I'd like us to build an automatic circular seam welder for small shops that weld flanges, caps and fittings onto pipe and cylinders. It stands the part upright on a turning table, holds it down from above and turns it once, plus an overlap, under the customer's own torch. Expect 150 a year. Building one should cost us no more than about €3,500.

The table must carry 250 kg including the chuck, turn at 0.6 to 6 rpm and deliver 145 N m, because some fixtures drag on rollers. Parts are up to 600 mm across and 100 to 400 mm tall with their chuck, and I want 80 mm free above them for loading. Hold-down is 1,560 N. Welding current goes up to 350 A and mustn't ruin any bearings. Chucks centre on a 60 mm spigot 12 mm deep, and customers drill the table for their own bolts. The torch has a 22 mm barrel and weighs about 2 kg. The welder needs to trim it by 50 mm in all three directions, to a tenth of a millimetre.

These shops are cramped and dusty. The feet should fit in 550 x 750 mm, the machine should stay under 2.3 m with everything raised, and the table should be no higher than 850 mm. Keep it under 300 kg so a small hoist can place it. They have 220 V single phase (stay under 1 kW) and air at 0.5 MPa. If someone hits stop, or power or air fails, the table must stop and a held part must stay held. The controls should come to where the welder stands and move away for loading.

**Design reasoning**

**What the work asks of the machine**

Two loads matter. The table carries 250 × 9.81 = 2.45 kN of work plus the hold-down. The hold-down also pushes the upper structure up and back, away from the table. With the table axis vertical, gravity asks for no torque, so the 145 N m is for dragging fixtures. The 600 mm swing keeps every fixed piece beside the work more than 300 mm from the axis.

**One column behind the table**

A portal with two columns would be stiffer, but it blocks loading from one side and needs a second column and a beam. I choose a single column behind the table. Its face is 350 mm from the axis, 50 mm clear of the largest part.

The price is bending: 1,560 N × 0.41 m = 640 N m. In 120 x 120 x 5 square tube that gives 640,000 / 84,700 = 7.6 MPa, and the column's bending lifts the tip about 0.2 mm. An 80 x 5 tube would bend 3.6 times as much.

The column and the spindle housing both stand on one 15 mm top plate, so the clamping force closes there and never reaches the floor. Their seats are milled in one plane after welding. The column can shift 1.75 mm each way on its bolts until the tip runs true, and is then dowelled.

Below is a cabinet of welded steel angle with sheet panels. A cast base would damp better, but it needs a large pattern and is heavier.

**Turning slowly with 145 N m**

A servo with a precision gearbox would do it, but not at this price. I use a 250 W DC motor at 1,500 rpm, a catalogue 60:1 worm reducer and a spur pair of 20 and 83 teeth. That makes 1,500 / 60 × 20 / 83 = 6.0 rpm. The worm alone would give only 1.59 N m × 60 × 0.5 = 48 N m. With the spur pair it is 1.59 × 249 × 0.5 = 198 N m, and the drive's current limit holds it back. The worm also holds the table, so there is no brake.

At 145 N m the teeth carry 145 / 0.104 = 1.4 kN. On module 2.5 and a 25 mm face that is about 1,400 / (25 × 2.5) × 2.8 = 63 MPa at the root. The pinion is 42CrMo4 and the gear C45, both hobbed and induction hardened. The drive plate slides 2 mm each way to set the backlash. A 3,600-pulse encoder sits on the spindle itself, so play in the gears doesn't spoil the overlap.

The spindle runs in two opposed 30212 tapered rollers set by one locknut. Their cast-iron housing is sand-cast, since turning it from bar would start with a 33 kg billet. Housing, bearings and spindle are built on the bench and lowered in as a cartridge.

**Leading 350 A past the bearings**

The current leaves the faceplate through the spindle flange into a copper ring under it. Two copper-graphite brushes rated at 200 A each press on the ring. Their springs give 0.535 N/mm × 43 mm = 23 N when new and 15 N after 15 mm of wear. A 70 mm² cable leads on to an insulated lug on the right wall.

The other way round, through tip and column, is broken by a phenolic disc above the tip's nose and by insulating bushes on the nose's screws. The disc takes 1.9 kN (air plus the hanging weight) in shear on its 3 mm flange: 1,900 / (π × 42 × 3) = 4.8 MPa.

**Holding the work while it heats**

An electric screw would hold a position, and its force would change as the part grows with heat. Air holds a force. A 50 mm cylinder gives only 980 N at 0.5 MPa; a 63 mm one gives 3,117 mm² × 0.5 = 1,559 N. It stands on the lift and pushes an aluminium carriage on two size 20 rails. The cylinder is 116 mm behind the tip, so the blocks take 1,560 × 0.116 = 181 N m. Over their 120 mm spacing that is about 750 N each.

The stroke is 150 mm. Part height is set by a 75 mm steel quill that shifts 298 mm in a slit clamp. The clamp is bored 0.08 mm tight, so the quill and its load, 25 kg together, should not drop when the pinch screws are slack; a jack screw spreads it on purpose. That grip is estimated at 800 N and still has to be tested.

Each cylinder port has a pilot check valve, and the lift valve vents both lines at rest. On a stop, or when power or air fails, both check valves shut and the lift stays where it is.

The check valves hold the part when air fails, but the table would still finish its turn. The gauge on the filter regulator therefore has a switch that opens below 0.4 MPa, and the controller then stops table and arc. The regulator is a backflow type, so the gauge falls even when the supply hose is pulled off.

**Trimming the torch**

The torch hangs on the quill, so it lifts away with the tip when the part is changed. A mount on the column would have to be swung aside each time. Motor-driven slides would cost more than a set-up adjustment deserves. I use three identical hand slides with 60 mm of travel, each with two 12 mm rods and an M12 screw. One turn is 1.75 mm, so 0.1 mm is 21 degrees of knob. Using one slide three times makes batches of 450. A phenolic sleeve insulates the 22 mm barrel.

**Controls that come to the welder**

The box hangs on a 565 mm arm with a hinge at each end, and each hinge swings 60 degrees either way. Disc springs keep 5 kN on the bronze flanges. At a friction of 0.1 that is 2 × 0.1 × 5,000 × 0.014 = 14 N m, about 25 N of hand force at the arm's end. The box is closed against dust. Its 0.39 m² of wall sheds the estimated 25 W at about 12 K of rise.

**Cables, assembly and service**

Three cables follow the arm, enter the column through glands and run down into the cabinet. Two air hoses leave by a slot at the column's foot. Cables and hoses are drawn in on the bench, through a hand hole and the open foot. Leads end in keyed plugs on the welded rear panel.

The cartridge goes in first, then gear, drive, brush holder, faceplate and brushes. Column, lift and tailstock follow, then alignment and dowelling, torch slides, arm and box. For new brushes, two screws release the duct, two the braids and two the spring plate.

**Check against the brief**

- 250 kg: met for work centred on the table. Table thrust is about 4.4 kN with the hold-down. That puts 0.8 × 4.4 = 3.5 kN on a bearing rated 114 kN static, and 4,400 × 90 / (238 × 14² / 6) = 51 MPa in the top plate, against 235.
- Speed and torque: 6.0 rpm met, with 198 N m there against 145. At 0.6 rpm the worm is less efficient and needs 145 / (1.59 × 249) = 0.37; the reducer's data must show that, or the motor must grow. Smooth running at 0.6 rpm, a tenth of motor speed, is to be tested.
- Part size: met. The tip stands 59 to 507 mm above the table, which leaves 107 mm over a 400 mm part. The column clears a 700 mm circle.
- Hold-down: not yet shown. 1,559 N from air plus about 340 N of hanging weight leaves 340 N for friction and the loss in two regulators. If a test at 0.5 MPa falls short, the bore must grow.
- 350 A: to be tested. The brushes are rated for 400 A together, but the spindle is not insulated from the frame, so some current may still pass its bearings. If it does, the housing must be insulated from the top plate, and the gear and encoder from the spindle.
- Chuck: met, with a 60 mm bore open 15 mm deep. Customers can drill the 20 mm plate outside the 125 mm spindle flange; no bolt may stand out below.
- Torch trim: 60 mm met. Repeating to 0.1 mm is to be tested, as the nut has thread play; if it fails, the nut must be preloaded.
- Feet 470 x 670 mm, table at 730 mm, highest point 2,077 mm with lift and quill fully up: all met.
- Mass: about 250 kg estimated, to be weighed.
- Power: 180 × 1.7 + 24 × 2.5 = 366 W, about 400 W with losses, against 1 kW: met.
- Stop or power failure: met by the circuit for the table. That the part stays held isn't shown until the check valves' leakage is tested; if it is too fast, the lift needs a rod lock.
- Air failure: met by the circuit for table and arc, which the pressure switch stops below 0.4 MPa; the part is held as above.
- Controls: met; the arm's end swings from 79 mm in front of the table's axis to 899 mm behind it.
- Cost: not costed, so €3,500 isn't shown; the parts list must be priced before release. The catalogue drive, welded frame, hand slides and laser-cut plate serve it.

Two points stay open until the buyer has answered. At 600 mm diameter the slowest table speed already makes 1.13 m/min at the seam, fast for many welds; going slower needs a wider speed range. And with collar and rod as assembled, the torch tube's axis gets no lower than about 35 mm above the tip's end, so a seam low on a tall part needs a long torch, which still hangs beside the part when the lift is up. If that hinders loading, the torch needs a mount that swings aside.

design.py (build123d, millimetres) builds the pieces and their assembly, and ends with product, the parts list, where each made piece names the folder of its shop programs. Its other words: bodies: what moves as one, the first standing still; joins: how the copies of a body hold; joints: a tree, each at 0 in the pose drawn; stops: copies that meet at the end of a range; couples: gears, screws, belts and cables; cables: drawn only; order: each copy with the way it comes from, and how far; show: about six seconds of the product at work; carries: the load of its use; yearly: how many are made in a year; spec: the ratings, loads, sizes and flows of such a product; drives: what moves each axis; tools: tool points with their payload. Part 1 of 5:

FILE: design.py
"""Vertical automatic circular seam welder: turntable, air-driven tailstock, three torch slides and a swing-arm control box."""

import math
from functools import cache

from build123d import *


X, Y, Z = Vector(1, 0, 0), Vector(0, 1, 0), Vector(0, 0, 1)
PITCH = {3: 0.5, 4: 0.7, 5: 0.8, 6: 1, 8: 1.25, 10: 1.5, 12: 1.75, 16: 2}  # ISO 261 coarse threads
CLEAR = {3: 3.4, 4: 4.5, 5: 5.5, 6: 6.6, 8: 9, 10: 11, 12: 13.5}  # ISO 273 clearance holes
CBORE = {4: (8, 4.5), 5: (10, 5.5), 6: (11, 6.5), 8: (14, 9)}  # counterbores for ISO 4762 heads: across, deep
CSINK = {5: 11.4, 6: 13.7, 8: 18.2}  # countersinks for ISO 10642 heads
CLINCH = {3: (4.2, 6.3, 1.5), 4: (5.4, 7.9, 2), 6: (8.7, 11, 4)}  # self-clinching nuts: hole, body across, body high
DOWEL_PRESS = 0.03  # a pressed dowel's hole is reamed this much under
LEAD_IN = 0.5
SLIT = 2

# Cabinet
FOOT_L, FOOT_W, FOOT_T, FOOT_R = 470, 115, 15, 20
FOOT_Y = (-135, 420)
ANCHOR_X, ANCHOR_D = 210, 14  # for M12 floor anchors
CAB_W, CAB_D, CAB_Y = 360, 636, 148
TOP_Z, TOP_T, TOP_W, TOP_Y = 600, 15, 405, (-185, 485)
TOP_SEAT, SEAT_MARGIN = 1, 6  # the seats of spindle housing and column are milled in one plane
SEAT_Z = TOP_Z - TOP_SEAT
CAB_H = TOP_Z - TOP_T - FOOT_T
CAB_Z = FOOT_T + CAB_H / 2
POST_LEG, RAIL_LEG, ANGLE_T = 60, 50, 5
PANEL_H, END_PANEL_W, SIDE_PANEL_W, PANEL_T = 540, 256, 540, 2
FLOOR_EDGE = 15  # the floor clears the rails' roots
PANEL_EDGE = 30  # screw rows from the rails' backs
END_SCREW_X, SIDE_SCREW_X = (-110, 110), (-240, 0, 240)
FRONT_HOLE_AT, FRONT_HOLE_D = (-25, -244), 5
VALVE_PANEL_T, LEDGE_Z, LEDGE_W = 3, 575, 108
DRUM_D, DRUM_H, DRUM_T, DRUM_NOTCH = 295, 106, 2, (34, 96)  # notch: degrees, height
DRUM_LUG, DRUM_LUG_R, DRUM_LUG_PHASE = 20, 145.1, 52
DUCT_W, DUCT_H, DUCT_Y = 92, 100, (141.5, 322)
DUCT_SCREW_Y = (190, 300)  # in its left wall; the duct comes off to reach the brushes
WAY_D, WAY_BORE = 50, 44  # the top plate's two cable holes, and their grommets

# Fittings on the valve panel: along the panel and up from its middle
FILTER_AT, REGULATOR_AT, LIFT_VALVE_AT, GAS_VALVE_AT = (92, 150), (-98, 110), (-133, -32), (-160, 172)
RETURN_AT, PANEL_GROMMETS = (142, -102), [(-130, 110), (-112, 44), (5, 44), (112, 35)]
VALVE_INLET, VALVE_INLET_HOLE = (81, -30), 18
REGULATOR_OUT, REGULATOR_SCREWS = 39, [(-20, 34), (20, 34)]
REGULATOR_W, AIR_PORT, GAUGE_PORT = 40, (13.157, 1.337), (9.728, 0.907)  # ISO 228 G1/4 and G1/8
VALVE_L, COIL_L, SHUT_OFF_L = 75, 42, 52
LIFT_VALVE_SCREWS, GAS_VALVE_SCREWS = [(62, -10), (100, 10)], [(-8, 0), (8, 0)]
INSULATOR, INSULATOR_WEB, INSULATOR_SCREW_Y, INSULATOR_WASHER_T = (50, 104, 10), 7, 38, 1.6  # web: under the groove that keeps the lug from turning
LUG_T, LUG_W, LUG_FOOT, LUG_OUT, LUG_HOLE = 4, 26, (-14, 24), 44, 31
RETURN_STUD, CABLE_LUG_T, RETURN_HOLE = 12, 3, 40
RETURN_NECK, RETURN_SHOULDER = (22, INSULATOR_WEB + 0.05), (30, 13)  # across, long: the bolt clamps the lug to the neck, past the insulator
CONICAL = {6: (6.4, 14, 1.5), 8: (8.4, 18, 2), 12: (13, 29, 3)}  # DIN 6796 conical spring washers, drawn flat: bore, across, thick
INLET_AT, WELDER_AT, STRIP_AT, REAR_EARTH_AT = (-50, -170), (50, -170), (0, -70), (-95, -120)  # on the rear panel
PLUG_STRIP, PLUG_PITCH, PLUG_NOSE, PLUG_H = (184, 24, 18), 22, (20, 9, 8), 16
PLUG_LEADS = ["home switch", "encoder", "motor", "raised", "clamped", "gas", "lower", "raise"]

# Table
TABLE_Z, FACEPLATE_D, FACEPLATE_T, FACEPLATE_BORE, FACEPLATE_PCD = 730, 315, 20, 60, 96
TABLE_DOWEL = (0, 52)
SPINDLE_Z = TABLE_Z - FACEPLATE_T  # the spindle's flange face
SPINDLE_FLANGE_D, SPINDLE_FLANGE_T, SPINDLE_BORE, SPINDLE_END_Z = 125, 18, 20, 360
BEARING_BORE, BEARING_D, BEARING_T = 60, 110, 23.75  # ISO 355 tapered roller 30212
UPPER_CUP_Z, LOWER_CUP_Z = 606, 524
CUP_SEAT_D = BEARING_D - 0.04  # P7
SEAL_BORE, SEAL_D, SEAL_T, SLEEVE_L = 80, 115, 10, 14  # DIN 3760
UPPER_SEAL, SEAL_COLLAR_H = (105, 130, 12), 31  # DIN 3760; the upper cone passes through it on the spindle
HOUSING_Z, HOUSING_D, HOUSING_HUB_D, HOUSING_BORE = (488, 644), 132, 144, 96
NIPPLE_Z, NIPPLE_THREAD_L = 627.5, 8
HOUSING_FLANGE_D, HOUSING_FLANGE_T, HOUSING_PCD = 186, 16, 162
RING_D, RING_H, RING_SCREW_PCD = 120, 30, 100
MODULE, GEAR_TEETH, PINION_TEETH, BACKLASH = 2.5, 83, 20, 0.06  # backlash: off each wheel's teeth
GEAR_Z, GEAR_HUB_D, GEAR_HUB_H, GEAR_FACE, GEAR_BORE = 430, 80, 17, 25, 50
GEAR_KEY, PINION_KEY = (14, 9, 36, 5.5), (8, 7, 50, 4)  # DIN 6885: wide, high, long, deep in the shaft
GEAR_NUT_D, HOME_R, HOME_GAP = 45, 80, 2
ENCODER_BORE, ENCODER_D, ENCODER_Z, ENCODER_SCREW_X, ENCODER_WASHER_T = 30, 80, (-38, -3), 55, 0.8
COUPLING_W, COUPLING_T, COUPLING_Z, COUPLING_LEG = 96, 0.4, -14, 16
CENTRES = MODULE * (GEAR_TEETH + PINION_TEETH) / 2
PINION_Z, PINION_FACE, PINION_SHANK, PINION_COLLAR = 445, 30, 25, 35
DRIVE_Z, DRIVE_T, DRIVE_W, DRIVE_Y = 410, 12, 240, (-108, 188)
DRIVE_SHIFT = 4  # the plate shifts this far to set the backlash
DRIVE_POST_D, DRIVE_POSTS = 25, [(x, y) for x in (-100, 100) for y in (-88, 168)]
WORM_RATIO, WORM_CENTRES, REDUCER_H, REDUCER_SPIGOT, REDUCER_PCD, REDUCER_REACH = 60, 50, 90, 70, 85, 80  # size 050
MOTOR_FLANGE, MOTOR_PCD, MOTOR_SPIGOT, MOTOR_D, MOTOR_L, MOTOR_SHAFT = 140, 115, 95, 96, 185, 11  # IEC 63 B5
MOTOR_RPM = 1500
DRIVE_POST_L = TOP_Z - TOP_T - DRIVE_Z - DRIVE_T
END_WASHER_T, DRIVE_EARTH_AT, TOP_EARTH_AT = 5, (-80, 40), (85, 300)

# Current return
BRUSH_W, BRUSH_H, BRUSH_X, BRUSH_BACK, BRUSH_Z = 20, 25, 14, 100, 664
BRUSH_SPRING = {"wire": 1.4, "outer": 18, "active_coils": 16, "free_length": 88, "fitted_length": 45}  # 23 N on a new brush, 15 N after 15 mm of wear
HOLDER_W, HOLDER_Y, HOLDER_FLOOR, HOLDER_COVER_T = 76, (64, 217), 12, 2
HOLDER_WALL_X, HOLDER_COVER_SCREW_Y = 31, (75, 125)
HOLDER_SCREWS, INSERT_D, INSERT_L = [(-28, 162), (28, 162)], 10, 14
TERMINAL_X, TERMINAL_Y, BRAID_D, BRAID_HOLE = 28, 205, 7, 13.5  # a braid's terminal passes through the spring and this hole
BRUSH_POST_Y, BRUSH_POST_SCREWS, BRUSH_POST_GRIP, BRUSH_POST_WASHER_T = (100, 176), [(-14, 122), (14, 122)], 36, 1.6
BRAID_TERMINAL_T, BRAID_TERMINAL_L, BRAID_BARREL_D = 1.5, 22, 9
LUG_BARREL = (26, 28)
DUCT_HOLE_Y = TERMINAL_Y + LUG_BARREL[0]

# Column
COLUMN, COLUMN_T, COLUMN_R, COLUMN_Y, COLUMN_TOP = 120, 5, 8, 410, 1550
COLUMN_FOOT = (220, 150, 16)
COLUMN_Z = SEAT_Z + COLUMN_FOOT[2]
COLUMN_BOLTS = [(x, y) for x in (-90, 90) for y in (-55, 0, 55)]
COLUMN_BOLT_HOLE, COLUMN_DOWELS = 13.5, [(-90, -28), (90, -28)]  # the column shifts 1.75 each way until it is dowelled
COLUMN_WAY_Y, FOOT_WINDOW, HEAD_WAY_D = -22, 104, 96
HAND_HOLE, HAND_COVER, HAND_SCREWS = 84, 112, 96  # at the back of the head
HOSE_SLOT_AT, HOSE_SLOT = (12, 62), (80, 26)
GROMMET_HOLE, GROMMET_BORE, GROMMET_X = 20, 14, (-32, 0, 32)
GLAND, GLAND_Z, HEAD_GROMMET_Y = (20, 1.5), 1400, 250
FLANGE_Z, FLANGE_T, FLANGE_BOLT_X, FLANGE_BOLT_Z = (1390, 1680), 15, 74, (1445, 1565, 1660)
FLANGE_DOWEL_Z, FLANGE_DOWEL_L = 1505, 24
GUSSET_T, GUSSET_H, GUSSET_TOE = 10, 135, 25

# Lift
LIFT_Z, LIFT_H, LIFT_W, LIFT_Y = 1388, 438, 176, (78, 163)
LIFT_MID = LIFT_Z + LIFT_H / 2
LIFT_END_T, LIFT_BASE_T, LIFT_END_SCREW_X = 20, 16, (-78, -62, 62, 78)
COVER_T, FRONT_COVER_W, COVER_LIP = 1.5, 144, 9
COVER_SCREW_X, COVER_SCREW_Y = 62, (105, 143)
STROKE, LIFT_LEFT = 150, 20
CYLINDER_Y, CYLINDER_CAP, CYLINDER_CAP_H, CYLINDER_H, CYLINDER_BORE = 116, 75, 28, 234, 63
TIE_SQUARE, CYLINDER_SPIGOT, ROD_D, ROD_OUT = 56.5, 45, 20, 69  # ISO 15552 faces for a bore of 63, rod end M16 x 1.5
CYLINDER_PORT, CYLINDER_PORT_X = (16.662, 1.337), -12  # ISO 228 G3/8
CHECK_L, CHECK_PILOT, TEE_L, TEE_BRANCH = 30, (22, 19), 34, (18, 11)  # pilot port and branch: out from the axis, along it
REED_Z = (50, 190)
GUIDE_X, GUIDE_W, GUIDE_L, GUIDE_PITCH, GUIDE_SEAT = 48, 20, 390, 60, 1  # size 20 profile rail
BLOCK_H, BLOCK_Z, BLOCK_HOLES = 30, 60, (32, 36)
CARRIAGE_Z, CARRIAGE_W, CARRIAGE_H, CARRIAGE_T = 1565, 146, 200, 22
CARRIAGE_RIB, CARRIAGE_NOTCH_Z, JOINT_L, JOINT_SOCKET = (46, 14), 23, 61, 22
GUIDE_Y = LIFT_Y[1] - LIFT_BASE_T + GUIDE_SEAT
CARRIAGE_Y = GUIDE_Y - BLOCK_H - CARRIAGE_T
BAR_H, BAR_W, BAR_T, BAR_WEB, BAR_Y = 210, 23, 12, 6, 62
BAR_HOLE_X, BAR_HOLE_Z, BAR_SCREW_Z = 86, (-82.5, -27.5, 27.5, 82.5), (-60, 0, 60)
BAR_DOWEL_Z, BAR_DOWEL_DEPTH = 90, 10  # two dowels take the clamp force's moment
CLAMP_DOWEL_Z, CLAMP_DOWEL_OUT = (-55, 55), 6  # in the right bar
CLAMP_PLATE, CLAMP_D, CLAMP_BASE_W = (194, 148, 12), 106, 90
CLAMP_EAR, CLAMP_SLIT, CLAMP_SCREW_Y, CLAMP_SCREW_Z = (34, 70), 3, -57, 57
CLAMP_GRIP = 0.08
JACK_SCREW_L, JACK_SCREW_BACK = 40, 2  # it stands back from the far ear while the clamp is shut
CLAMP_BACK_SCREWS = [(x, z) for x in (-33, 33) for z in (-50, 50)]

# Tailstock
QUILL_D, QUILL_BORE, QUILL_Z, QUILL_L = 75, 55, 1100, 660
CAP_D, CAP_T, CAP_PCD = 80, 5, 65
SET_SCREW_Z, SET_SCREW_ANGLES, RAM_GROOVE = (1158, 1306), (0, 150), (51, 11)
NOSE_Z, NOSE_D, NOSE_L, NOSE_FLANGE_D, NOSE_FLANGE_T, NOSE_PCD = 1047, 60, 87, 90, 9, 75
NOSE_INSULATOR_T, NOSE_PILOT_H = 3, 5
SCREW_BUSH, SCREW_BUSH_FLANGE, NOSE_WASHER_T = (6.2, 9, 8.5), (13, 2), 1.6  # insulating bushes of the nose's screws
RAM_L, TIP_D, TIP_Z = 290, 20, 930
TIP_BEARING_D, TIP_BEARING_T, TIP_BEARING_Z = 42, 12, (-75, -39)  # 6004
THRUST_BORE, THRUST_D, THRUST_T, THRUST_Z = 17, 30, 9, -23  # 51103
TIP_COLLAR_D = 26  # also the ring that backs the thrust bearing under its balls
TIP_PLAY, TIP_FLOAT = 0.2, 0.5  # the tip rises onto its thrust bearing; the outer rings are free to follow
TIP_SEAL_D, TIP_SEAL_T, TIP_SEAL_Z = 32, 7, -86  # DIN 3760

# Torch slides
TORCH_Z, COLLAR_D, COLLAR_H, COLLAR_FACE, COLLAR_EAR, COLLAR_SCREW = 1230, 95, 60, 45, (28, 66), (56, 15)
SLIDE_W, SLIDE_L, SLIDE_BASE_T, SLIDE_END_T, SLIDE_END_H, SLIDE_H = 76, 132, 10, 12, 35, 38
SLIDE_AXIS, SLIDE_ROD_X, SLIDE_ROD_D, SLIDE_ROD_SEAT, SLIDE_END_SCREW_X = 23, 28, 12, 3, 14
SLIDE_TRAVEL, SLIDE_HOLES, SLIDE_NOTCH = 60, 34, (19, 24)
SLIDE_CARRIAGE_L = SLIDE_L - SLIDE_TRAVEL
SLIDE_SET = (-29, -29, 29)  # where the x, z and y carriages stand, from mid-travel
BUSH_D, BUSH_L, NUT_D, NUT_L = 14, 20, 18, 20
BUSH_PLAY, BUSH_SCREW_L = 0.01, 6  # a set screw closes each split bush on its rod to this play
SCREW_D, JOURNAL_D, JOURNAL_FLAT, JOURNAL_FLAT_L = 12, 8, 3, 8
KNOB_D, KNOB_T, KNOB_LOBES, KNOB_HUB_D, KNOB_HUB_L, KNOB_SCREW_Z, WAVE_GAP = 64, 17, 7, 20, 20.5, 10, 0.7
BRACKET, BRACKET_T, BRACKET_X, BRACKET_SLIDE_Y = (100, 150, 70), 12, 67, 83
TORCH_ROD_D, TORCH_ROD_Z, ROD_CLAMP = 25, (980, 1243), (36, 50, 60)
CROSS_Z, CROSS_OFFSET, CROSS_W, CROSS_T, CROSS_TOP = 1038, 31, 34, 36, 46
CROSS_RING_Z, CROSS_EAR, CROSS_SCREW_Y, CROSS_SCREW_Z = (15, 35), 30, 23, 31
TORCH_SWING = 7
TUBE_BORE, TUBE_Y, TORCH_LINK = 18, (-24, 190), 166
TORCH_X, TORCH_SEAT, TORCH_D = 31, 26, 22  # for a 22 mm machine torch barrel
SLEEVE_FLANGE, SLEEVE_PLAY = (30, 2), 0.1
TORCH_HOLDER, TORCH_PINCH_X, TORCH_CAP_T, TORCH_CAP_SCREW_Y = (26, 44, 34), -19, 17, 17

# Swing arm
PIVOT_Z, PIVOT_OUT, PIVOT_PLATE, PIVOT_PAD_T = 1387, 66, (100, 205, 8), 12
PIVOT_BOLTS = [(x, y) for x in (-35, 35) for y in (-88, 88)]
HUB_D, HUB_H, HUB_BORE, HUB_FLAT, HUB_FLAT_L, PIVOT_LUG_T, PIVOT_LUG_W = 60, 100, 26, 22, 62, 8, 80
PIN_D, PIN_HEAD, PIN_FLATS, PIN_THREAD, PIN_THREAD_L = 20, (40, 6), 36, 16, 32
PIN_WASHER_T, DISC_SPRING, DISC_SPRING_H = 3, (16.3, 31.5, 2), 2.3  # DIN 2093, 2.75 high when free: the nut is set to 5 kN
PIVOT_BUSH_L, PIVOT_BUSH_FLANGE = 22, (36, 2)
STOP_R, STOP_D, STOP_L, STOP_SEAT, SWING = 22.5, 8, 30, 22, 60
ARM_L, ARM_SECTION, ARM_ANGLE, BOX_ANGLE = 565, (40, 60, 3), -51, -10
CABLE_TIE_X = (270, 400)
MOUNT, MOUNT_WINDOW = (244, 376, 6), (170, 130, 85)  # window: wide, high, above the middle

# Control box
BOX_W, BOX_H, BOX_D, BOX_T, BOX_Z = 265, 320, 190, 1.5, 1460
DOOR_D, DOOR_GAP = 20, 0.5
DOOR_SWING, DOOR_SCREW_X, DOOR_SCREW_Y, DOOR_EARTH_Z = 120, 100, 12, 40
EAR_W, EAR_SCREWS = 236, [(x, y) for x in (-108, 108) for y in (-177, 177)]
HINGE_Z, HINGE_L, HINGE_D, HINGE_OUT, HINGE_T, HINGE_SCREW_Y, HINGE_SCREW_Z = (-116, 116), 50, 7, 5.5, 1.5, (11, 30), 16
DOOR_SEAL, DOOR_SEAL_PRESS = (250, 8, 3.5), 1
FASCIA_T, BUTTON_HOLE = 1, 22.5  # IEC 60947-5-1 size 22
BUTTONS = [(x, y) for y in (-44, -109) for x in (-85.5, -28.5, 28.5, 85.5)]
LAMP, TURN_SELECTOR, LIFT_BUTTON, MODE_SELECTOR, STOP_BUTTON, SPEED_KNOB, RESET_BUTTON, START_BUTTON = BUTTONS
TICKS, TICK_SWEEP, TICK_R = 11, 300, (19, 25)
DISPLAY, DISPLAY_Y, DISPLAY_CUTOUT = (162, 102, 6), 68, (141, 81)
DISPLAY_SCREWS = [(x, y) for x in (-75.5, 75.5) for y in (-45.5, 45.5)]
HARNESS_AT, MAINS_AT, TRIGGER_AT = (95, 102), (95, 33), (95, -16)  # on the right wall: from the door's face, up
LARGE_PLUG, SMALL_PLUG, FUSE_D = 27, 22, 12
FUSES_AT = [(105, -80), (105, -128), (160, -128)]
CHASSIS, CHASSIS_STANDOFF = (240, 296, 2), 12
CHASSIS_SCREWS = [(x, y) for x in (-108, 108) for y in (-139, 139)]
DIN_AT, DIN_L, DIN_SCREW_X = (-10, 80), 204, 80  # EN 60715 rail, 35 x 7.5
DIN_MODULES = {"Breaker": (-92, 36, 68), "Power supply": (-52, 40, 88), "PLC": (15, 90, 72), "Safety relay": (73.5, 22.5, 95)}  # middle, wide, deep
TERMINAL_ROWS = (36, 28)  # the safety relay has both
DRIVE_AT, DRIVE_SIZE = (-58, -30), (90, 92, 45)
LINE_FILTER_AT, LINE_FILTER_SIZE, FILTER_TERMINALS_H = (-65, -112), (46, 38, 28), 10
BOX_STRIP_AT, STRIP_SIZE = (38, -112), (96, 24, 18)
BOARD_AT, BOARD, BOARD_HOLES, BOARD_STANDOFF = (50, -30), (92, 84, 1.6), (82, 74), 10
BOARD_ROW, BOARD_SUPPLY_X, BOARD_INPUTS_X, BOARD_STOP_X, BOARD_OUTPUTS_X = 35.5, -26, 0, 26, (-20, 8, 26)  # its terminals


def corners(w, h):
    return [(x * w / 2, y * h / 2) for x in (-1, 1) for y in (-1, 1)]


def circle(d, count, phase=0):
    turns = [math.radians(phase + k * 360 / count) for k in range(count)]
    return [(d / 2 * math.cos(a), d / 2 * math.sin(a)) for a in turns]


def level(points, z, about=(0, 0)):
    return [(about[0] + x, about[1] + y, z) for x, y in points]


def ears(size):
    """The two screws of a bought unit that has a mounting ear at each side."""
    return [(s * (size[0] / 2 + 6), 0) for s in (-1, 1)]


def span(size):
    return size if isinstance(size, tuple) else (-size / 2, size / 2)


# Features. Each one works on the piece that is being built.


def block(x, y, z, r=0, mode=Mode.ADD):
    """A box; each size is (from, to) or a centred width. r rounds its upright edges."""
    (x0, x1), (y0, y1), (z0, z1) = span(x), span(y), span(z)
    with BuildSketch(Plane.XY.offset(z0)) as outline:
        with Locations(((x0 + x1) / 2, (y0 + y1) / 2)):
            RectangleRounded(x1 - x0, y1 - y0, r) if r else Rectangle(x1 - x0, y1 - y0)
    extrude(outline.sketch, z1 - z0, dir=Z, mode=mode)


def boss(at, along, d, length, mode=Mode.ADD, sides=0):
    """A round boss, or a polygon d across its flats."""
    with BuildSketch(Plane(at, z_dir=along)) as outline:
        RegularPolygon(d / 2, sides, major_radius=False) if sides else Circle(d / 2)
    extrude(outline.sketch, length, dir=along, mode=mode)


def revolved(points):
    """A body of revolution about z, from (radius, z) points."""
    with BuildSketch(Plane.XZ) as section:
        Polygon(*points, align=None)
    revolve(section.sketch, Axis.Z)


def steps(outside, bore=(), c=LEAD_IN):
    """The half section of a turned piece from (diameter, from, to) steps, with a chamfer on every outside corner."""
    points = [(d / 2, z) for d, z0, z1 in outside for z in (z0, z1)]
    inner = [(d / 2, z) for d, z0, z1 in bore for z in (z0, z1)]
    low, high = outside[0][1], outside[-1][2]
    if not inner or inner[0][1] > low:
        inner = [(0, low), (0, inner[0][1] if inner else high)] + inner
    if inner[-1][1] < high:
        inner += [(0, inner[-1][1]), (0, high)]
    ring = [Vector(p) for p in points + inner[::-1]]
    section = []
    for a, p, b in zip(ring[-1:] + ring, ring, ring[1:] + ring[:1]):
        convex = p.X > 0 and (p - a).cross(b - p).Z > 0 and min((p - a).length, (b - p).length) > 1.5 * c
        section += [p + (a - p).normalized() * c, p + (b - p).normalized() * c] if convex and c else [p]
    return [(p.X, p.Y) for p in section]


def turned(outside, bore=(), c=LEAD_IN):
    revolved(steps(outside, bore, c))


def sink(points, into, profile):
    """Cuts a round hole of (radius, depth) points at each place."""
    with BuildSketch(Plane.XZ) as section:
        Polygon((0, profile[0][1]), *profile, *([(0, profile[-1][1])] if profile[-1][0] else []), align=None)
    cutter = revolve(section.sketch, Axis.Z, mode=Mode.PRIVATE)
    with Locations(*[Plane(p, z_dir=into) for p in points]):
        add(cutter, mode=Mode.SUBTRACT)


def drill_point(d, depth):
    return [(0, depth + d / 2 / math.tan(math.radians(59)))]


def drill(points, into, d, depth, blind=False, cbore=None, csink=0):
    mouth = [(cbore[0] / 2, 0), (cbore[0] / 2, cbore[1]), (d / 2, cbore[1])] if cbore else [(csink / 2, 0), (d / 2, (csink - d) / 2)] if csink else [(d / 2, 0)]
    sink(points, into, mouth + [(d / 2, depth)] + (drill_point(d, depth) if blind else []))


def tap(points, into, d, depth, blind=True, pitch=0):
    """A tapped hole; a blind one is drilled three pitches deeper than its thread."""
    pitch = pitch or PITCH[d]
    core, floor = d - pitch, depth + 3 * pitch
    sink(points, into, [(d / 2, 0), (d / 2, depth)] + ([(core / 2, depth), (core / 2, floor)] + drill_point(core, floor) if blind else []))


def ream(points, into, d, depth, blind=False):
    """An H7 hole with a lead-in."""
    sink(points, into, [(d / 2 + LEAD_IN, 0), (d / 2, LEAD_IN), (d / 2, depth)] + (drill_point(d, depth) if blind else []))


def seat(points, into, d, depth):
    """A bored seat with a lead-in, flat at the bottom or right through."""
    sink(points, into, [(d / 2 + LEAD_IN, 0), (d / 2, LEAD_IN), (d / 2, depth)])


def lead_in(points, into, d):
    sink(points, into, [(d / 2 + LEAD_IN, 0), (d / 2, LEAD_IN)])


def spot_face(points, into, d, depth):
    sink(points, into, [(d / 2, 0), (d / 2, depth)])


def slit(x, y, z):
    block(x, y, z, mode=Mode.SUBTRACT)


def keyway(shaft_d, z, key):
    with BuildSketch(Plane.YZ.offset(shaft_d / 2 - key[3])) as slot:
        with Locations((0, z)):
            SlotOverall(key[2], key[0], rotation=90)
    extrude(slot.sketch, key[1], mode=Mode.SUBTRACT)


def tray(x, y, t, flanges):
    """Bent sheet: a base on z = 0 of outside sizes x and y, and flanges {side: outside height} folded up at a radius of one thickness."""
    (x0, x1), (y0, y1), bend = span(x), span(y), 2 * t
    edge = {"+x": x1, "-x": -x0, "+y": y1, "-y": -y0}
    flat = {side: reach - bend * (side in flanges) for side, reach in edge.items()}
    block((-flat["-x"], flat["+x"]), (-flat["-y"], flat["+y"]), (0, t))
    for side, height in flanges.items():
        out, left, right = {"+x": (X, "+y", "-y"), "+y": (Y, "-x", "+x"), "-x": (-X, "-y", "+y"), "-y": (-Y, "+x", "-x")}[side]
        plane = Plane(out * flat[side], x_dir=out, z_dir=out.cross(Z))
        with BuildSketch(plane.offset(-flat[left])) as corner:
            with Locations((0, bend)):
                Circle(bend)
                Circle(t, mode=Mode.SUBTRACT)
            Rectangle(bend, bend, align=Align.MIN, mode=Mode.INTERSECT)
        extrude(corner.sketch, flat[left] + flat[right], dir=plane.z_dir)
        wide = {end: flat[end] + (t - 0.3) * (end in flanges) for end in (left, right)}
        with BuildSketch(plane.offset(-wide[left])) as wall:
            with Locations((t, bend)):
                Rectangle(t, height - bend, align=Align.MIN)
        extrude(wall.sketch, wide[left] + wide[right], dir=plane.z_dir)


def tooth_gaps(teeth, z, face):
    """Cuts involute teeth of 20 degrees into a blank, one of them centred on +x."""
    angle, pitch = math.radians(20), MODULE * teeth / 2
    base, root, over = pitch * math.cos(angle), pitch - 1.25 * MODULE, pitch + 1.1 * MODULE
    involute = lambda r: math.tan(a := math.acos(min(base / r, 1))) - a
    half = lambda r: (math.pi * MODULE / 2 + BACKLASH) / (2 * pitch) - involute(pitch) + involute(r)
    flank = lambda r, side: (r * math.cos(half(r)), side * r * math.sin(half(r)))
    start = max(base, root)
    with BuildSketch(Plane.XY.offset(z)) as gaps:
        with BuildSketch(mode=Mode.PRIVATE) as gap:
            with BuildLine():
                for side in (-1, 1):
                    ThreePointArc(*[flank(r, side) for r in (start, start + 0.45 * (over - start), over)])
                    if start > root:
                        Line(flank(root, side), flank(start, side))
                Line(flank(over, -1), flank(over, 1))
                ThreePointArc(flank(root, -1), (root, 0), flank(root, 1))
            make_face()
        with PolarLocations(0, teeth, 180 / teeth):
            add(gap.sketch)
    extrude(gaps.sketch, face, dir=Z, mode=Mode.SUBTRACT)

# Cabinet


@cache
def make_foot():
    with BuildPart() as foot:
        block(FOOT_L, FOOT_W, (0, FOOT_T), FOOT_R)
        drill([(s * ANCHOR_X, 0, FOOT_T) for s in (-1, 1)], -Z, ANCHOR_D, FOOT_T)
    return foot.part


@cache
def make_post():
    with BuildPart() as post:
        block((0, POST_LEG), (0, ANGLE_T), (0, CAB_H))
        block((0, ANGLE_T), (0, POST_LEG), (0, CAB_H))
    return post.part


def rail(length, screws):
    with BuildPart() as angle:
        block(length, (0, RAIL_LEG), (0, ANGLE_T))
        block(length, (0, ANGLE_T), (0, RAIL_LEG))
        tap([(x, 0, PANEL_EDGE) for x in screws], Y, 5, ANGLE_T, blind=False)
    return angle.part


@cache
def make_end_rail():
    return rail(CAB_W - 2 * POST_LEG, END_SCREW_X)


@cache
def make_side_rail():
    return rail(CAB_D - 2 * POST_LEG, SIDE_SCREW_X)


@cache
def make_floor():  # shuts the gears in
    with BuildPart() as floor:
        block(CAB_W - 2 * FLOOR_EDGE, CAB_D - 2 * FLOOR_EDGE, (0, PANEL_T), 3)
    return floor.part


WAYS_Y = (DUCT_HOLE_Y, COLUMN_Y + COLUMN_WAY_Y)


@cache
def make_top_plate():
    face = TOP_T - TOP_SEAT
    with BuildPart() as top:
        block(TOP_W, TOP_Y, (0, TOP_T), 4)
        block(COLUMN_FOOT[0] + 2 * SEAT_MARGIN, (COLUMN_Y - COLUMN_FOOT[1] / 2 - SEAT_MARGIN, TOP_Y[1] + COLUMN), (face, TOP_T), 10.5, Mode.SUBTRACT)
        spot_face([(0, 0, TOP_T)], -Z, HOUSING_FLANGE_D + 2, TOP_SEAT)
        seat([(0, 0, face)], -Z, HOUSING_D, face)
        spot_face([(0, DUCT_HOLE_Y, TOP_T)], -Z, WAY_D + 8, TOP_SEAT)
        drill([(0, y, face) for y in WAYS_Y], -Z, WAY_D, face)
        tap(level(circle(HOUSING_PCD, 6), face) + level(COLUMN_BOLTS, face, (0, COLUMN_Y)), -Z, 10, face, blind=False)
        tap(level(BRUSH_POST_SCREWS, TOP_T), -Z, 8, TOP_T, blind=False)
        tap([(*TOP_EARTH_AT, 0)], Z, 4, 7)
        ream(level(COLUMN_DOWELS, face, (0, COLUMN_Y)), -Z, 8 - DOWEL_PRESS, face)
    return top.part


@cache
def make_drive_post():
    with BuildPart() as post:
        boss((0, 0, 0), Z, DRIVE_POST_D, DRIVE_POST_L)
        tap([(0, 0, 0)], Z, 10, 20)
    return post.part


@cache
def make_drum_lug():
    with BuildPart() as lug:
        block((-DRUM_LUG, 0), DRUM_LUG, DRUM_LUG)
        tap([(0, 0, 0)], -X, 5, DRUM_LUG, blind=False)
    return lug.part


def panel_screws(columns):
    return [(x, s * (CAB_H / 2 - PANEL_EDGE)) for x in columns for s in (-1, 1)]


@cache
def make_front_panel():
    with BuildPart() as panel:
        block(END_PANEL_W, PANEL_H, (0, PANEL_T), 3)
        drill(level(panel_screws(END_SCREW_X), PANEL_T), -Z, CLEAR[6], PANEL_T)
        drill([(*FRONT_HOLE_AT, PANEL_T)], -Z, FRONT_HOLE_D, PANEL_T)
    return panel.part


@cache
def make_rear_panel():  # welded in, since it carries the wiring
    with BuildPart() as panel:
        block(END_PANEL_W, PANEL_H, (0, PANEL_T), 3)
        drill(level([INLET_AT, WELDER_AT], PANEL_T), -Z, SMALL_PLUG + 0.5, PANEL_T)
        drill(level(ears(PLUG_STRIP), PANEL_T, STRIP_AT) + [(*REAR_EARTH_AT, PANEL_T)], -Z, 4, PANEL_T)  # for self-clinching studs
    return panel.part


@cache
def make_left_panel():
    with BuildPart() as panel:
        block(SIDE_PANEL_W, PANEL_H, (0, PANEL_T), 3)
        drill(level(panel_screws(SIDE_SCREW_X), PANEL_T), -Z, CLEAR[6], PANEL_T)
        with BuildSketch():
            with GridLocations(20, 130, 16, 2):
                SlotOverall(90, 6, rotation=90)
        extrude(amount=PANEL_T, mode=Mode.SUBTRACT)
    return panel.part


INSULATOR_SCREWS = [(0, -INSULATOR_SCREW_Y), (0, INSULATOR_SCREW_Y)]


@cache
def make_valve_panel():
    t = VALVE_PANEL_T
    with BuildPart() as panel:
        tray(SIDE_PANEL_W, (-PANEL_H / 2, LEDGE_Z - CAB_Z), t, {"+y": LEDGE_W})
        drill(level(panel_screws(SIDE_SCREW_X), t), -Z, CLEAR[6], t)
        drill(level(REGULATOR_SCREWS, t, FILTER_AT) + level(REGULATOR_SCREWS, t, REGULATOR_AT), -Z, CLEAR[4], t)
        drill(level(LIFT_VALVE_SCREWS, t, LIFT_VALVE_AT) + level(GAS_VALVE_SCREWS, t, GAS_VALVE_AT), -Z, CLEAR[4], t)
        drill(level(PANEL_GROMMETS, t), -Z, GROMMET_HOLE, t)
        drill(level([VALVE_INLET], t, LIFT_VALVE_AT), -Z, VALVE_INLET_HOLE, t)
        drill([(*RETURN_AT, t)], -Z, RETURN_HOLE, t)
        drill(level(INSULATOR_SCREWS, t, RETURN_AT), -Z, CLINCH[6][0], t)
    return panel.part


DRUM_SCREW_ANGLES = [DRUM_LUG_PHASE + 90 * k for k in range(4)]


@cache
def make_drum():
    with BuildPart() as drum:
        Cylinder(DRUM_D / 2, DRUM_H, align=(Align.CENTER, Align.CENTER, Align.MIN))
        Cylinder(DRUM_D / 2 - DRUM_T, DRUM_H, align=(Align.CENTER, Align.CENTER, Align.MIN), mode=Mode.SUBTRACT)
        half = DRUM_D * math.tan(math.radians(DRUM_NOTCH[0] / 2))
        with BuildSketch():
            Polygon((0, 0), (half, DRUM_D), (-half, DRUM_D), align=None)
        extrude(amount=DRUM_NOTCH[1], mode=Mode.SUBTRACT)
        for x, y in circle(DRUM_D, 4, DRUM_LUG_PHASE):
            drill([(x, y, DRUM_LUG / 2)], -Vector(x, y, 0).normalized(), CLEAR[5], 2 * DRUM_T)
    return drum.part


@cache
def make_duct():
    with BuildPart() as duct:
        tray(DUCT_W, (0, DUCT_Y[1] - DUCT_Y[0]), DRUM_T, {"+x": DUCT_H, "-x": DUCT_H, "+y": DUCT_H})
        boss((0, -DUCT_Y[0], 0), Z, DRUM_D + 1, DRUM_T, Mode.SUBTRACT)
        drill([(DUCT_W / 2, y - DUCT_Y[0], DUCT_H - DRUM_LUG / 2) for y in DUCT_SCREW_Y], -X, CLEAR[5], DRUM_T)
    return duct.part


@cache
def make_insulator():
    w, h, t = INSULATOR
    with BuildPart() as plate:
        block(w, h, (0, t), 4)
        block(w, LUG_W + 0.4, (INSULATOR_WEB, t), mode=Mode.SUBTRACT)
        drill(level(INSULATOR_SCREWS, t), -Z, CLEAR[6], t)
        drill([(0, 0, INSULATOR_WEB)], -Z, RETURN_NECK[0], INSULATOR_WEB)
    return plate.part


@cache
def make_return_bush():
    (neck, neck_l), (shoulder, shoulder_l) = RETURN_NECK, RETURN_SHOULDER
    with BuildPart() as bush:
        turned([(shoulder, -shoulder_l, 0), (neck - 0.1, 0, neck_l)], [(RETURN_STUD + 0.5, -shoulder_l, neck_l)])
    return bush.part


@cache
def make_return_lug():
    with BuildPart() as lug:
        tray(LUG_FOOT, LUG_W, LUG_T, {"+x": LUG_OUT})
        drill([(0, 0, LUG_T)], -Z, CLEAR[RETURN_STUD], LUG_T)
        drill([(LUG_FOOT[1], 0, LUG_HOLE)], -X, CLEAR[10], LUG_T)
    return lug.part


# Table and drive


@cache
def make_faceplate():
    with BuildPart() as plate:
        turned([(FACEPLATE_D, 0, FACEPLATE_T)], [(FACEPLATE_BORE, 0, FACEPLATE_T)], 1)
        drill(level(circle(FACEPLATE_PCD, 6), FACEPLATE_T), -Z, CLEAR[8], FACEPLATE_T, cbore=(CBORE[8][0], 11))
        ream([(*TABLE_DOWEL, 0)], Z, 8.03, 10, blind=True)
    return plate.part


NIPPLE_AT = (0, -HOUSING_HUB_D / 2, NIPPLE_Z - SEAT_Z)


@cache
def make_spindle_housing():
    low, high, upper, lower, pilot = (z - SEAT_Z for z in (*HOUSING_Z, UPPER_CUP_Z, LOWER_CUP_Z, TOP_Z - TOP_T))
    _, seal_d, seal_t = UPPER_SEAL
    with BuildPart() as housing:
        turned([(HOUSING_D - 2, low, pilot), (HOUSING_D - 0.15, pilot, 0), (HOUSING_FLANGE_D, 0, HOUSING_FLANGE_T), (HOUSING_HUB_D, HOUSING_FLANGE_T, high)],
               [(SEAL_D, low, low + SEAL_T), (CUP_SEAT_D, low + SEAL_T, lower), (HOUSING_BORE, lower, upper), (CUP_SEAT_D, upper, high - seal_t), (seal_d, high - seal_t, high)])
        drill(level(circle(HOUSING_PCD, 6), HOUSING_FLANGE_T), -Z, CLEAR[10], HOUSING_FLANGE_T)
        tap([NIPPLE_AT], Y, 6, NIPPLE_THREAD_L)
        drill([NIPPLE_AT], Y, 3, (HOUSING_HUB_D - BEARING_D) / 2 + 1)  # grease enters above the upper bearing and leaves past the lower seal
    return housing.part


GEAR_TOP = GEAR_Z + GEAR_HUB_H + GEAR_FACE
GEAR_KEY_Z = (GEAR_Z + GEAR_TOP) / 2
LOCKNUT_Z = LOWER_CUP_Z - BEARING_T - SLEEVE_L  # the nut's bearing face
GEAR_THREAD_Z, LOCK_THREAD_Z = (GEAR_Z - 13, GEAR_Z - 2), (GEAR_TOP, LOCKNUT_Z + 3)  # M45x1.5 and M60x2, class 6g: the lower bearing passes over the crests
SPINDLE_SEATS = [(ENCODER_BORE - 0.03, SPINDLE_END_Z), (GEAR_NUT_D, GEAR_THREAD_Z[0]), (GEAR_NUT_D - 2.5, GEAR_THREAD_Z[1]), (GEAR_BORE - 0.02, GEAR_Z + 1),
                 (BEARING_BORE, GEAR_TOP), (BEARING_BORE - 0.02, LOCK_THREAD_Z[1] + 2), (BEARING_BORE + 0.03, UPPER_CUP_Z), (SEAL_BORE, UPPER_CUP_Z + BEARING_T),
                 (SPINDLE_FLANGE_D, SPINDLE_Z - SPINDLE_FLANGE_T), (FACEPLATE_BORE - 0.03, SPINDLE_Z), (0, SPINDLE_Z + 5)]  # diameter, and where it begins
SPINDLE_STEPS = [(d, a - SPINDLE_Z, b - SPINDLE_Z) for (d, a), (_, b) in zip(SPINDLE_SEATS, SPINDLE_SEATS[1:])]
RING_SCREWS = circle(RING_SCREW_PCD, 3, 30)


@cache
def make_spindle():
    with BuildPart() as spindle:
        turned(SPINDLE_STEPS, [(SPINDLE_BORE, SPINDLE_END_Z - SPINDLE_Z, 5)])
        keyway(GEAR_BORE, GEAR_KEY_Z - SPINDLE_Z, GEAR_KEY)
        tap(level(circle(FACEPLATE_PCD, 6), 0), -Z, 8, SPINDLE_FLANGE_T, blind=False)
        drill(level(RING_SCREWS, 0), -Z, CLEAR[6], SPINDLE_FLANGE_T, csink=CSINK[6])
        ream([(*TABLE_DOWEL, 0)], -Z, 8 - DOWEL_PRESS, 12, blind=True)
    return spindle.part


@cache
def make_return_ring():  # the current enters by its upper face
    with BuildPart() as ring:
        turned([(RING_D, 0, RING_H)], [(SEAL_BORE + 0.1, 0, RING_H)], 1)
        tap(level(RING_SCREWS, RING_H), -Z, 6, 14)
    return ring.part


@cache
def make_seal_collar():
    with BuildPart() as collar:
        turned([(UPPER_SEAL[0], 0, SEAL_COLLAR_H)], [(SEAL_BORE - 0.06, 0, SEAL_COLLAR_H)], 1)
    return collar.part


@cache
def make_seal_sleeve():
    with BuildPart() as sleeve:
        turned([(SEAL_BORE, 0, SLEEVE_L)], [(BEARING_BORE + 0.02, 0, SLEEVE_L)])
    return sleeve.part


GEAR_KEYWAY = GEAR_BORE / 2 + GEAR_KEY[1] - GEAR_KEY[3] + 0.3


@cache
def make_gear():
    height = GEAR_HUB_H + GEAR_FACE
    with BuildPart() as gear:
        turned([(GEAR_HUB_D, 0, GEAR_HUB_H), (MODULE * (GEAR_TEETH + 2), GEAR_HUB_H, height)], [(GEAR_BORE, 0, height)])
        tooth_gaps(GEAR_TEETH, GEAR_HUB_H, GEAR_FACE)
        block((0, GEAR_KEYWAY), GEAR_KEY[0] + 0.04, (0, height), mode=Mode.SUBTRACT)
        tap([(0, -HOME_R, GEAR_HUB_H)], Z, 8, 14)
    return gear.part


PINION_SHOULDER = 3  # the reducer's hollow shaft ends this far above its face
PINION_END, PINION_KEY_Z = 2 - REDUCER_H, -REDUCER_H / 2


@cache
def make_pinion():
    teeth = PINION_Z - DRIVE_Z
    with BuildPart() as pinion:
        turned([(PINION_SHANK - 0.02, PINION_END, PINION_SHOULDER), (PINION_COLLAR, PINION_SHOULDER, teeth), (MODULE * (PINION_TEETH + 2), teeth, teeth + PINION_FACE)])
        tooth_gaps(PINION_TEETH, teeth, PINION_FACE)
        keyway(PINION_SHANK, PINION_KEY_Z, PINION_KEY)
        tap([(0, 0, PINION_END)], Z, 8, 18)
    return pinion.part


@cache
def make_end_washer():
    with BuildPart() as washer:
        boss((0, 0, 0), Z, PINION_COLLAR, END_WASHER_T)
        drill([(0, 0, 0)], Z, CLEAR[8], END_WASHER_T)
    return washer.part


@cache
def make_drive_plate():
    with BuildPart() as plate:
        block(DRIVE_W, DRIVE_Y, (0, DRIVE_T), 12)
        with BuildSketch():
            with Locations(*DRIVE_POSTS):
                SlotCenterToCenter(DRIVE_SHIFT, CLEAR[10], rotation=90)
        extrude(amount=DRIVE_T, mode=Mode.SUBTRACT)
        drill([(0, 0, 0)], Z, 74, DRIVE_T)  # clears the gear's locknut
        seat([(0, CENTRES, 0)], Z, REDUCER_SPIGOT, DRIVE_T)
        drill(level(circle(REDUCER_PCD, 4, 45), 0, (0, CENTRES)), Z, CLEAR[8], DRIVE_T)
        tap([(-ENCODER_SCREW_X, 0, 0), (ENCODER_SCREW_X, 0, 0), (*DRIVE_EARTH_AT, 0)], Z, 4, DRIVE_T, blind=False)
        drill([(0, -HOME_R, 0)], Z, 12.5, DRIVE_T)
    return plate.part


BRUSH_POST_H = BRUSH_Z - HOLDER_FLOOR - TOP_Z
HOLDER_H = HOLDER_FLOOR + BRUSH_H + 0.2
POCKET_END = BRUSH_BACK + BRUSH_SPRING["fitted_length"]
BRUSH_MID = HOLDER_FLOOR + BRUSH_H / 2
HOLDER_COVER_SCREWS = [(s * HOLDER_WALL_X, y) for s in (-1, 1) for y in HOLDER_COVER_SCREW_Y]
SPRING_PLATE_SCREWS = [(s * HOLDER_WALL_X, 0) for s in (-1, 1)]


@cache
def make_brush_post():
    with BuildPart() as post:
        block(HOLDER_W, BRUSH_POST_Y, (0, BRUSH_POST_H))
        drill(level(BRUSH_POST_SCREWS, BRUSH_POST_H), -Z, CLEAR[8], BRUSH_POST_H, cbore=(18, BRUSH_POST_H - BRUSH_POST_GRIP))
        tap(level(HOLDER_SCREWS, BRUSH_POST_H), -Z, INSERT_D, INSERT_L + 3)
    return post.part


@cache
def make_brush_holder():  # braids and cable are screwed to its shelf, metal to metal
    with BuildPart() as holder:
        block(HOLDER_W, HOLDER_Y, (0, HOLDER_FLOOR))
        block(HOLDER_W, (HOLDER_Y[0], POCKET_END), (0, HOLDER_H))
        for x in (-BRUSH_X, BRUSH_X):
            block((x - BRUSH_W / 2 - 0.1, x + BRUSH_W / 2 + 0.1), HOLDER_Y, (HOLDER_FLOOR, HOLDER_H), mode=Mode.SUBTRACT)
        drill(level(HOLDER_SCREWS, HOLDER_FLOOR), -Z, CLEAR[6], HOLDER_FLOOR, cbore=CBORE[6])
        tap([(s * TERMINAL_X, TERMINAL_Y, HOLDER_FLOOR) for s in (-1, 1)], -Z, 6, HOLDER_FLOOR, blind=False)
        tap([(0, TERMINAL_Y, HOLDER_FLOOR)], -Z, 8, HOLDER_FLOOR, blind=False)
        tap(level(HOLDER_COVER_SCREWS, HOLDER_H), -Z, 4, 9)
        tap([(x, POCKET_END, BRUSH_MID) for x, _ in SPRING_PLATE_SCREWS], -Y, 4, 13)
    return holder.part


@cache
def make_brush_cover():
    with BuildPart() as cover:
        block(HOLDER_W, (HOLDER_Y[0], POCKET_END), (0, HOLDER_COVER_T), 2)
        drill(level(HOLDER_COVER_SCREWS, HOLDER_COVER_T), -Z, CLEAR[4], HOLDER_COVER_T)
    return cover.part


@cache
def make_spring_plate():  # springs and brushes come out backwards once it is off
    with BuildPart() as plate:
        block(HOLDER_W, BRUSH_H - 1, (0, HOLDER_COVER_T), 2)
        drill(level(SPRING_PLATE_SCREWS, HOLDER_COVER_T), -Z, CLEAR[4], HOLDER_COVER_T)
        drill([(s * BRUSH_X, 0, HOLDER_COVER_T) for s in (-1, 1)], -Z, BRAID_HOLE, HOLDER_COVER_T)
    return plate.part


@cache
def make_brush_spring():
    with BuildPart() as spring:
        length, outer = BRUSH_SPRING["fitted_length"], BRUSH_SPRING["outer"]
        turned([(outer, 0, length)], [(outer - 2 * BRUSH_SPRING["wire"], 0, length)], 0)
    return spring.part


# Column


def square_tube(length):
    block(COLUMN, COLUMN, (0, length), COLUMN_R)
    block(COLUMN - 2 * COLUMN_T, COLUMN - 2 * COLUMN_T, (0, length), COLUMN_R - COLUMN_T, Mode.SUBTRACT)


COLUMN_L = COLUMN_TOP - COLUMN - COLUMN_Z
HEAD_Y = LIFT_Y[1] + FLANGE_T
HEAD_L = COLUMN_Y + COLUMN / 2 - COLUMN_T - HEAD_Y


@cache
def make_column():
    with BuildPart() as column:
        square_tube(COLUMN_L)
        with BuildSketch(Plane.YZ.offset(COLUMN / 2)):
            with Locations(HOSE_SLOT_AT):
                SlotOverall(*HOSE_SLOT, rotation=90)
        extrude(amount=-COLUMN_T, mode=Mode.SUBTRACT)
        tap([(x, COLUMN / 2, GLAND_Z - COLUMN_Z) for x in GROMMET_X], -Y, GLAND[0], COLUMN_T, blind=False, pitch=GLAND[1])
    return column.part


@cache
def make_head():
    with BuildPart() as head:
        square_tube(HEAD_L)
        drill([(x, COLUMN / 2, HEAD_GROMMET_Y - HEAD_Y) for x in GROMMET_X], -Y, GROMMET_HOLE, COLUMN_T)
        spot_face([(0, -COLUMN / 2, COLUMN_Y - HEAD_Y - 4)], Y, HEAD_WAY_D, COLUMN_T + 1)  # open to the column
    return head.part


@cache
def make_head_cap():
    with BuildPart() as cap:
        block(COLUMN, COLUMN, (0, COLUMN_T), COLUMN_R)
        block(HAND_HOLE, HAND_HOLE, (0, COLUMN_T), 15, Mode.SUBTRACT)  # a hand reaches grommets and glands
        tap(level(corners(HAND_SCREWS, HAND_SCREWS), COLUMN_T), -Z, 5, COLUMN_T, blind=False)
    return cap.part


@cache
def make_head_cover():
    with BuildPart() as cover:
        block(HAND_COVER, HAND_COVER, (0, PANEL_T), 5)
        drill(level(corners(HAND_SCREWS, HAND_SCREWS), PANEL_T), -Z, CLEAR[5], PANEL_T)
    return cover.part


@cache
def make_column_foot():
    w, d, t = COLUMN_FOOT
    with BuildPart() as foot:
        block(w, d, (0, t), 5)
        block(FOOT_WINDOW, FOOT_WINDOW, (0, t), 6, Mode.SUBTRACT)
        drill(level(COLUMN_BOLTS, t), -Z, COLUMN_BOLT_HOLE, t)
        ream(level(COLUMN_DOWELS, t), -Z, 8 - DOWEL_PRESS, t)
    return foot.part


FLANGE_BOLTS = [(s * FLANGE_BOLT_X, z - FLANGE_Z[0]) for s in (-1, 1) for z in FLANGE_BOLT_Z]


@cache
def make_head_flange():
    with BuildPart() as flange:
        block(LIFT_W, (0, FLANGE_Z[1] - FLANGE_Z[0]), (0, FLANGE_T), 5)
        drill(level(FLANGE_BOLTS, FLANGE_T), -Z, CLEAR[10], FLANGE_T)
        ream([(s * FLANGE_BOLT_X, FLANGE_DOWEL_Z - FLANGE_Z[0], FLANGE_T) for s in (-1, 1)], -Z, 8.03, FLANGE_T)
    return flange.part

@cache
def make_gusset():
    reach = COLUMN_Y - COLUMN / 2 - HEAD_Y
    with BuildPart() as gusset:
        with BuildSketch():
            Polygon((0, -10), (-10, 0), (10 - reach, 0), (-reach, -10), (-reach, -GUSSET_TOE), (-10, -GUSSET_H), (0, -GUSSET_H), align=None)
        extrude(amount=GUSSET_T, dir=Z)
    return gusset.part


@cache
def make_pivot_pad():
    with BuildPart() as pad:
        block(*PIVOT_PLATE[:2], (0, PIVOT_PAD_T), 4)
        tap(level(PIVOT_BOLTS, PIVOT_PAD_T), -Z, 10, PIVOT_PAD_T, blind=False)
    return pad.part


# Lift

LIFT_BASE_L = LIFT_H - 2 * LIFT_END_T
GUIDE_SCREW_Z = [k * GUIDE_PITCH for k in range(-3, 4)]
FLANGE_DOWELS = [(s * FLANGE_BOLT_X, 0, FLANGE_DOWEL_Z - LIFT_MID) for s in (-1, 1)]


@cache
def make_lift_base():  # its back is y = 0
    with BuildPart() as base:
        block(LIFT_W, (-LIFT_BASE_T, 0), LIFT_BASE_L)
        for x in (-GUIDE_X, GUIDE_X):
            block((x - GUIDE_W / 2 - 0.05, x + GUIDE_W / 2 + 0.05), (-LIFT_BASE_T, GUIDE_SEAT - LIFT_BASE_T), LIFT_BASE_L, mode=Mode.SUBTRACT)
        drill([(s * GUIDE_X, 0, z) for s in (-1, 1) for z in GUIDE_SCREW_Z], -Y, CLEAR[6], LIFT_BASE_T, cbore=CBORE[6])
        tap([(s * FLANGE_BOLT_X, 0, z - LIFT_MID) for s in (-1, 1) for z in FLANGE_BOLT_Z], -Y, 10, LIFT_BASE_T, blind=False)
        ream(FLANGE_DOWELS, -Y, 8 - DOWEL_PRESS, LIFT_BASE_T)
        for s in (-1, 1):
            tap([(x, -LIFT_BASE_T / 2, s * LIFT_BASE_L / 2) for x in LIFT_END_SCREW_X], -Z * s, 8, 17)
            tap([(s * LIFT_W / 2, -LIFT_BASE_T / 2, 0)], -X * s, 4, 9)
    return base.part


def lift_end():
    """An end plate about the cylinder's axis; its outer face is z = 0."""
    front, back = (y - CYLINDER_Y for y in LIFT_Y)
    block(LIFT_W, (front, back), (-LIFT_END_T, 0), 2)
    drill([(x, back - LIFT_BASE_T / 2, 0) for x in LIFT_END_SCREW_X], -Z, CLEAR[8], LIFT_END_T, cbore=(13.5, CBORE[8][1]))
    tap([(s * COVER_SCREW_X, front, -LIFT_END_T / 2) for s in (-1, 1)], Y, 4, 9)
    for s in (-1, 1):
        tap([(s * LIFT_W / 2, y - CYLINDER_Y, -LIFT_END_T / 2) for y in COVER_SCREW_Y], -X * s, 4, 9)


@cache
def make_lift_bottom():
    with BuildPart() as end:
        lift_end()
    return end.part


@cache
def make_lift_top():
    with BuildPart() as end:
        lift_end()
        seat([(0, 0, 0)], -Z, CYLINDER_SPIGOT, LIFT_END_T)
        drill(level(corners(TIE_SQUARE, TIE_SQUARE), -LIFT_END_T), Z, CLEAR[8], LIFT_END_T, cbore=CBORE[8])
    return end.part


COVER_SCREW_SPAN = LIFT_H - LIFT_END_T
SIDE_COVER_SCREWS = [(LIFT_Y[0] - y, s * COVER_SCREW_SPAN / 2) for y in COVER_SCREW_Y for s in (-1, 1)] + [(LIFT_Y[0] - LIFT_Y[1] + LIFT_BASE_T / 2, 0)]


@cache
def make_front_cover():
    with BuildPart() as cover:
        block(FRONT_COVER_W, LIFT_H, (0, COVER_T), 2)
        drill(level(corners(2 * COVER_SCREW_X, COVER_SCREW_SPAN), COVER_T), -Z, CLEAR[4], COVER_T)
    return cover.part


@cache
def make_side_cover():
    with BuildPart() as cover:
        tray((LIFT_Y[0] - LIFT_Y[1], COVER_T), LIFT_H, COVER_T, {"+x": COVER_LIP})
        drill(level(SIDE_COVER_SCREWS, 0), Z, CLEAR[4], COVER_T)
    return cover.part


BLOCKS = corners(2 * GUIDE_X, 2 * BLOCK_Z)
BLOCK_SCREWS = [(x + u, 0, z + v) for x, z in BLOCKS for u, v in corners(*BLOCK_HOLES)]
BLOCK_CBORE = (CBORE[5][0], 7)


@cache
def make_carriage():  # its front is y = 0
    with BuildPart() as carriage:
        block(CARRIAGE_W, (0, CARRIAGE_T), CARRIAGE_H)
        block(CARRIAGE_RIB[0], (CARRIAGE_T, CARRIAGE_T + CARRIAGE_RIB[1]), (-CARRIAGE_H / 2, CARRIAGE_NOTCH_Z))
        with BuildSketch(Plane.XZ):
            with Locations((0, CARRIAGE_NOTCH_Z)):
                RectangleRounded(CARRIAGE_RIB[0] + 2, CARRIAGE_H, 5.5, align=(Align.CENTER, Align.MIN))
        extrude(amount=-2 * CARRIAGE_T, mode=Mode.SUBTRACT)
        drill(BLOCK_SCREWS, Y, CLEAR[5], CARRIAGE_T, cbore=BLOCK_CBORE)
        tap([(0, CYLINDER_Y - CARRIAGE_Y, CARRIAGE_NOTCH_Z)], -Z, 16, 24, pitch=1.5)
        for s in (-1, 1):
            tap([(s * CARRIAGE_W / 2, CARRIAGE_T / 2, z) for z in BAR_SCREW_Z], -X * s, 6, 13)
            ream([(s * CARRIAGE_W / 2, CARRIAGE_T / 2, z) for z in (-BAR_DOWEL_Z, BAR_DOWEL_Z)], -X * s, 6 - DOWEL_PRESS, BAR_DOWEL_DEPTH, blind=True)
    return carriage.part


BAR_SCREWS = [(BAR_WEB, CARRIAGE_Y + CARRIAGE_T / 2 - BAR_Y, z) for z in BAR_SCREW_Z]
BAR_DOWELS = [(-BAR_DOWEL_DEPTH, BAR_SCREWS[0][1], z) for z in (-BAR_DOWEL_Z, BAR_DOWEL_Z)]


@cache
def make_carriage_bar():
    with BuildPart() as bar:
        block((0, BAR_W), (0, BAR_T), BAR_H)
        block((0, BAR_WEB), (0, CARRIAGE_Y + CARRIAGE_T - BAR_Y), BAR_H)
        drill(BAR_SCREWS, -X, CLEAR[6], BAR_WEB)
        ream([(0, y, z) for _, y, z in BAR_DOWELS], X, 6.03, BAR_WEB)
        tap([(BAR_HOLE_X - CARRIAGE_W / 2, 0, z) for z in BAR_HOLE_Z], Y, 8, BAR_T, blind=False)
        ream([(BAR_HOLE_X - CARRIAGE_W / 2, 0, z) for z in CLAMP_DOWEL_Z], Y, 6 - DOWEL_PRESS, BAR_T)
    return bar.part


CLAMP_PLATE_SCREWS = corners(2 * BAR_HOLE_X, 2 * BAR_HOLE_Z[2])
CLAMP_BACK = BAR_Y - CLAMP_PLATE[2]


@cache
def make_clamp_plate():
    w, h, t = CLAMP_PLATE
    with BuildPart() as plate:
        block(w, h, (0, t), 3)
        drill(level(CLAMP_PLATE_SCREWS, 0), Z, CLEAR[8], t)
        drill(level(CLAMP_BACK_SCREWS, 0), Z, CLEAR[8], t, csink=CSINK[8])
        ream([(BAR_HOLE_X, z, 0) for z in CLAMP_DOWEL_Z], Z, 6.03, CLAMP_DOWEL_OUT + 1.5, blind=True)
    return plate.part


def pinch_holes(points, into, m, width, spot=0):
    """Screw holes across a slit that lies in the middle of width: clear on the head's side and tapped beyond. spot: how far a spot face reaches out."""
    if spot:
        spot_face([Vector(p) - into * spot for p in points], into, CBORE[m][0], spot)
    drill(points, into, CLEAR[m], width / 2)
    tap([Vector(p) + into * (width / 2) for p in points], into, m, width / 2 + spot, blind=False)


def round_in(sketch, near, r):
    """Fillets the corners of a sketch that lie nearest to the given points."""
    fillet([sketch.vertices().sort_by_distance((*p, 0))[0] for p in near], r)
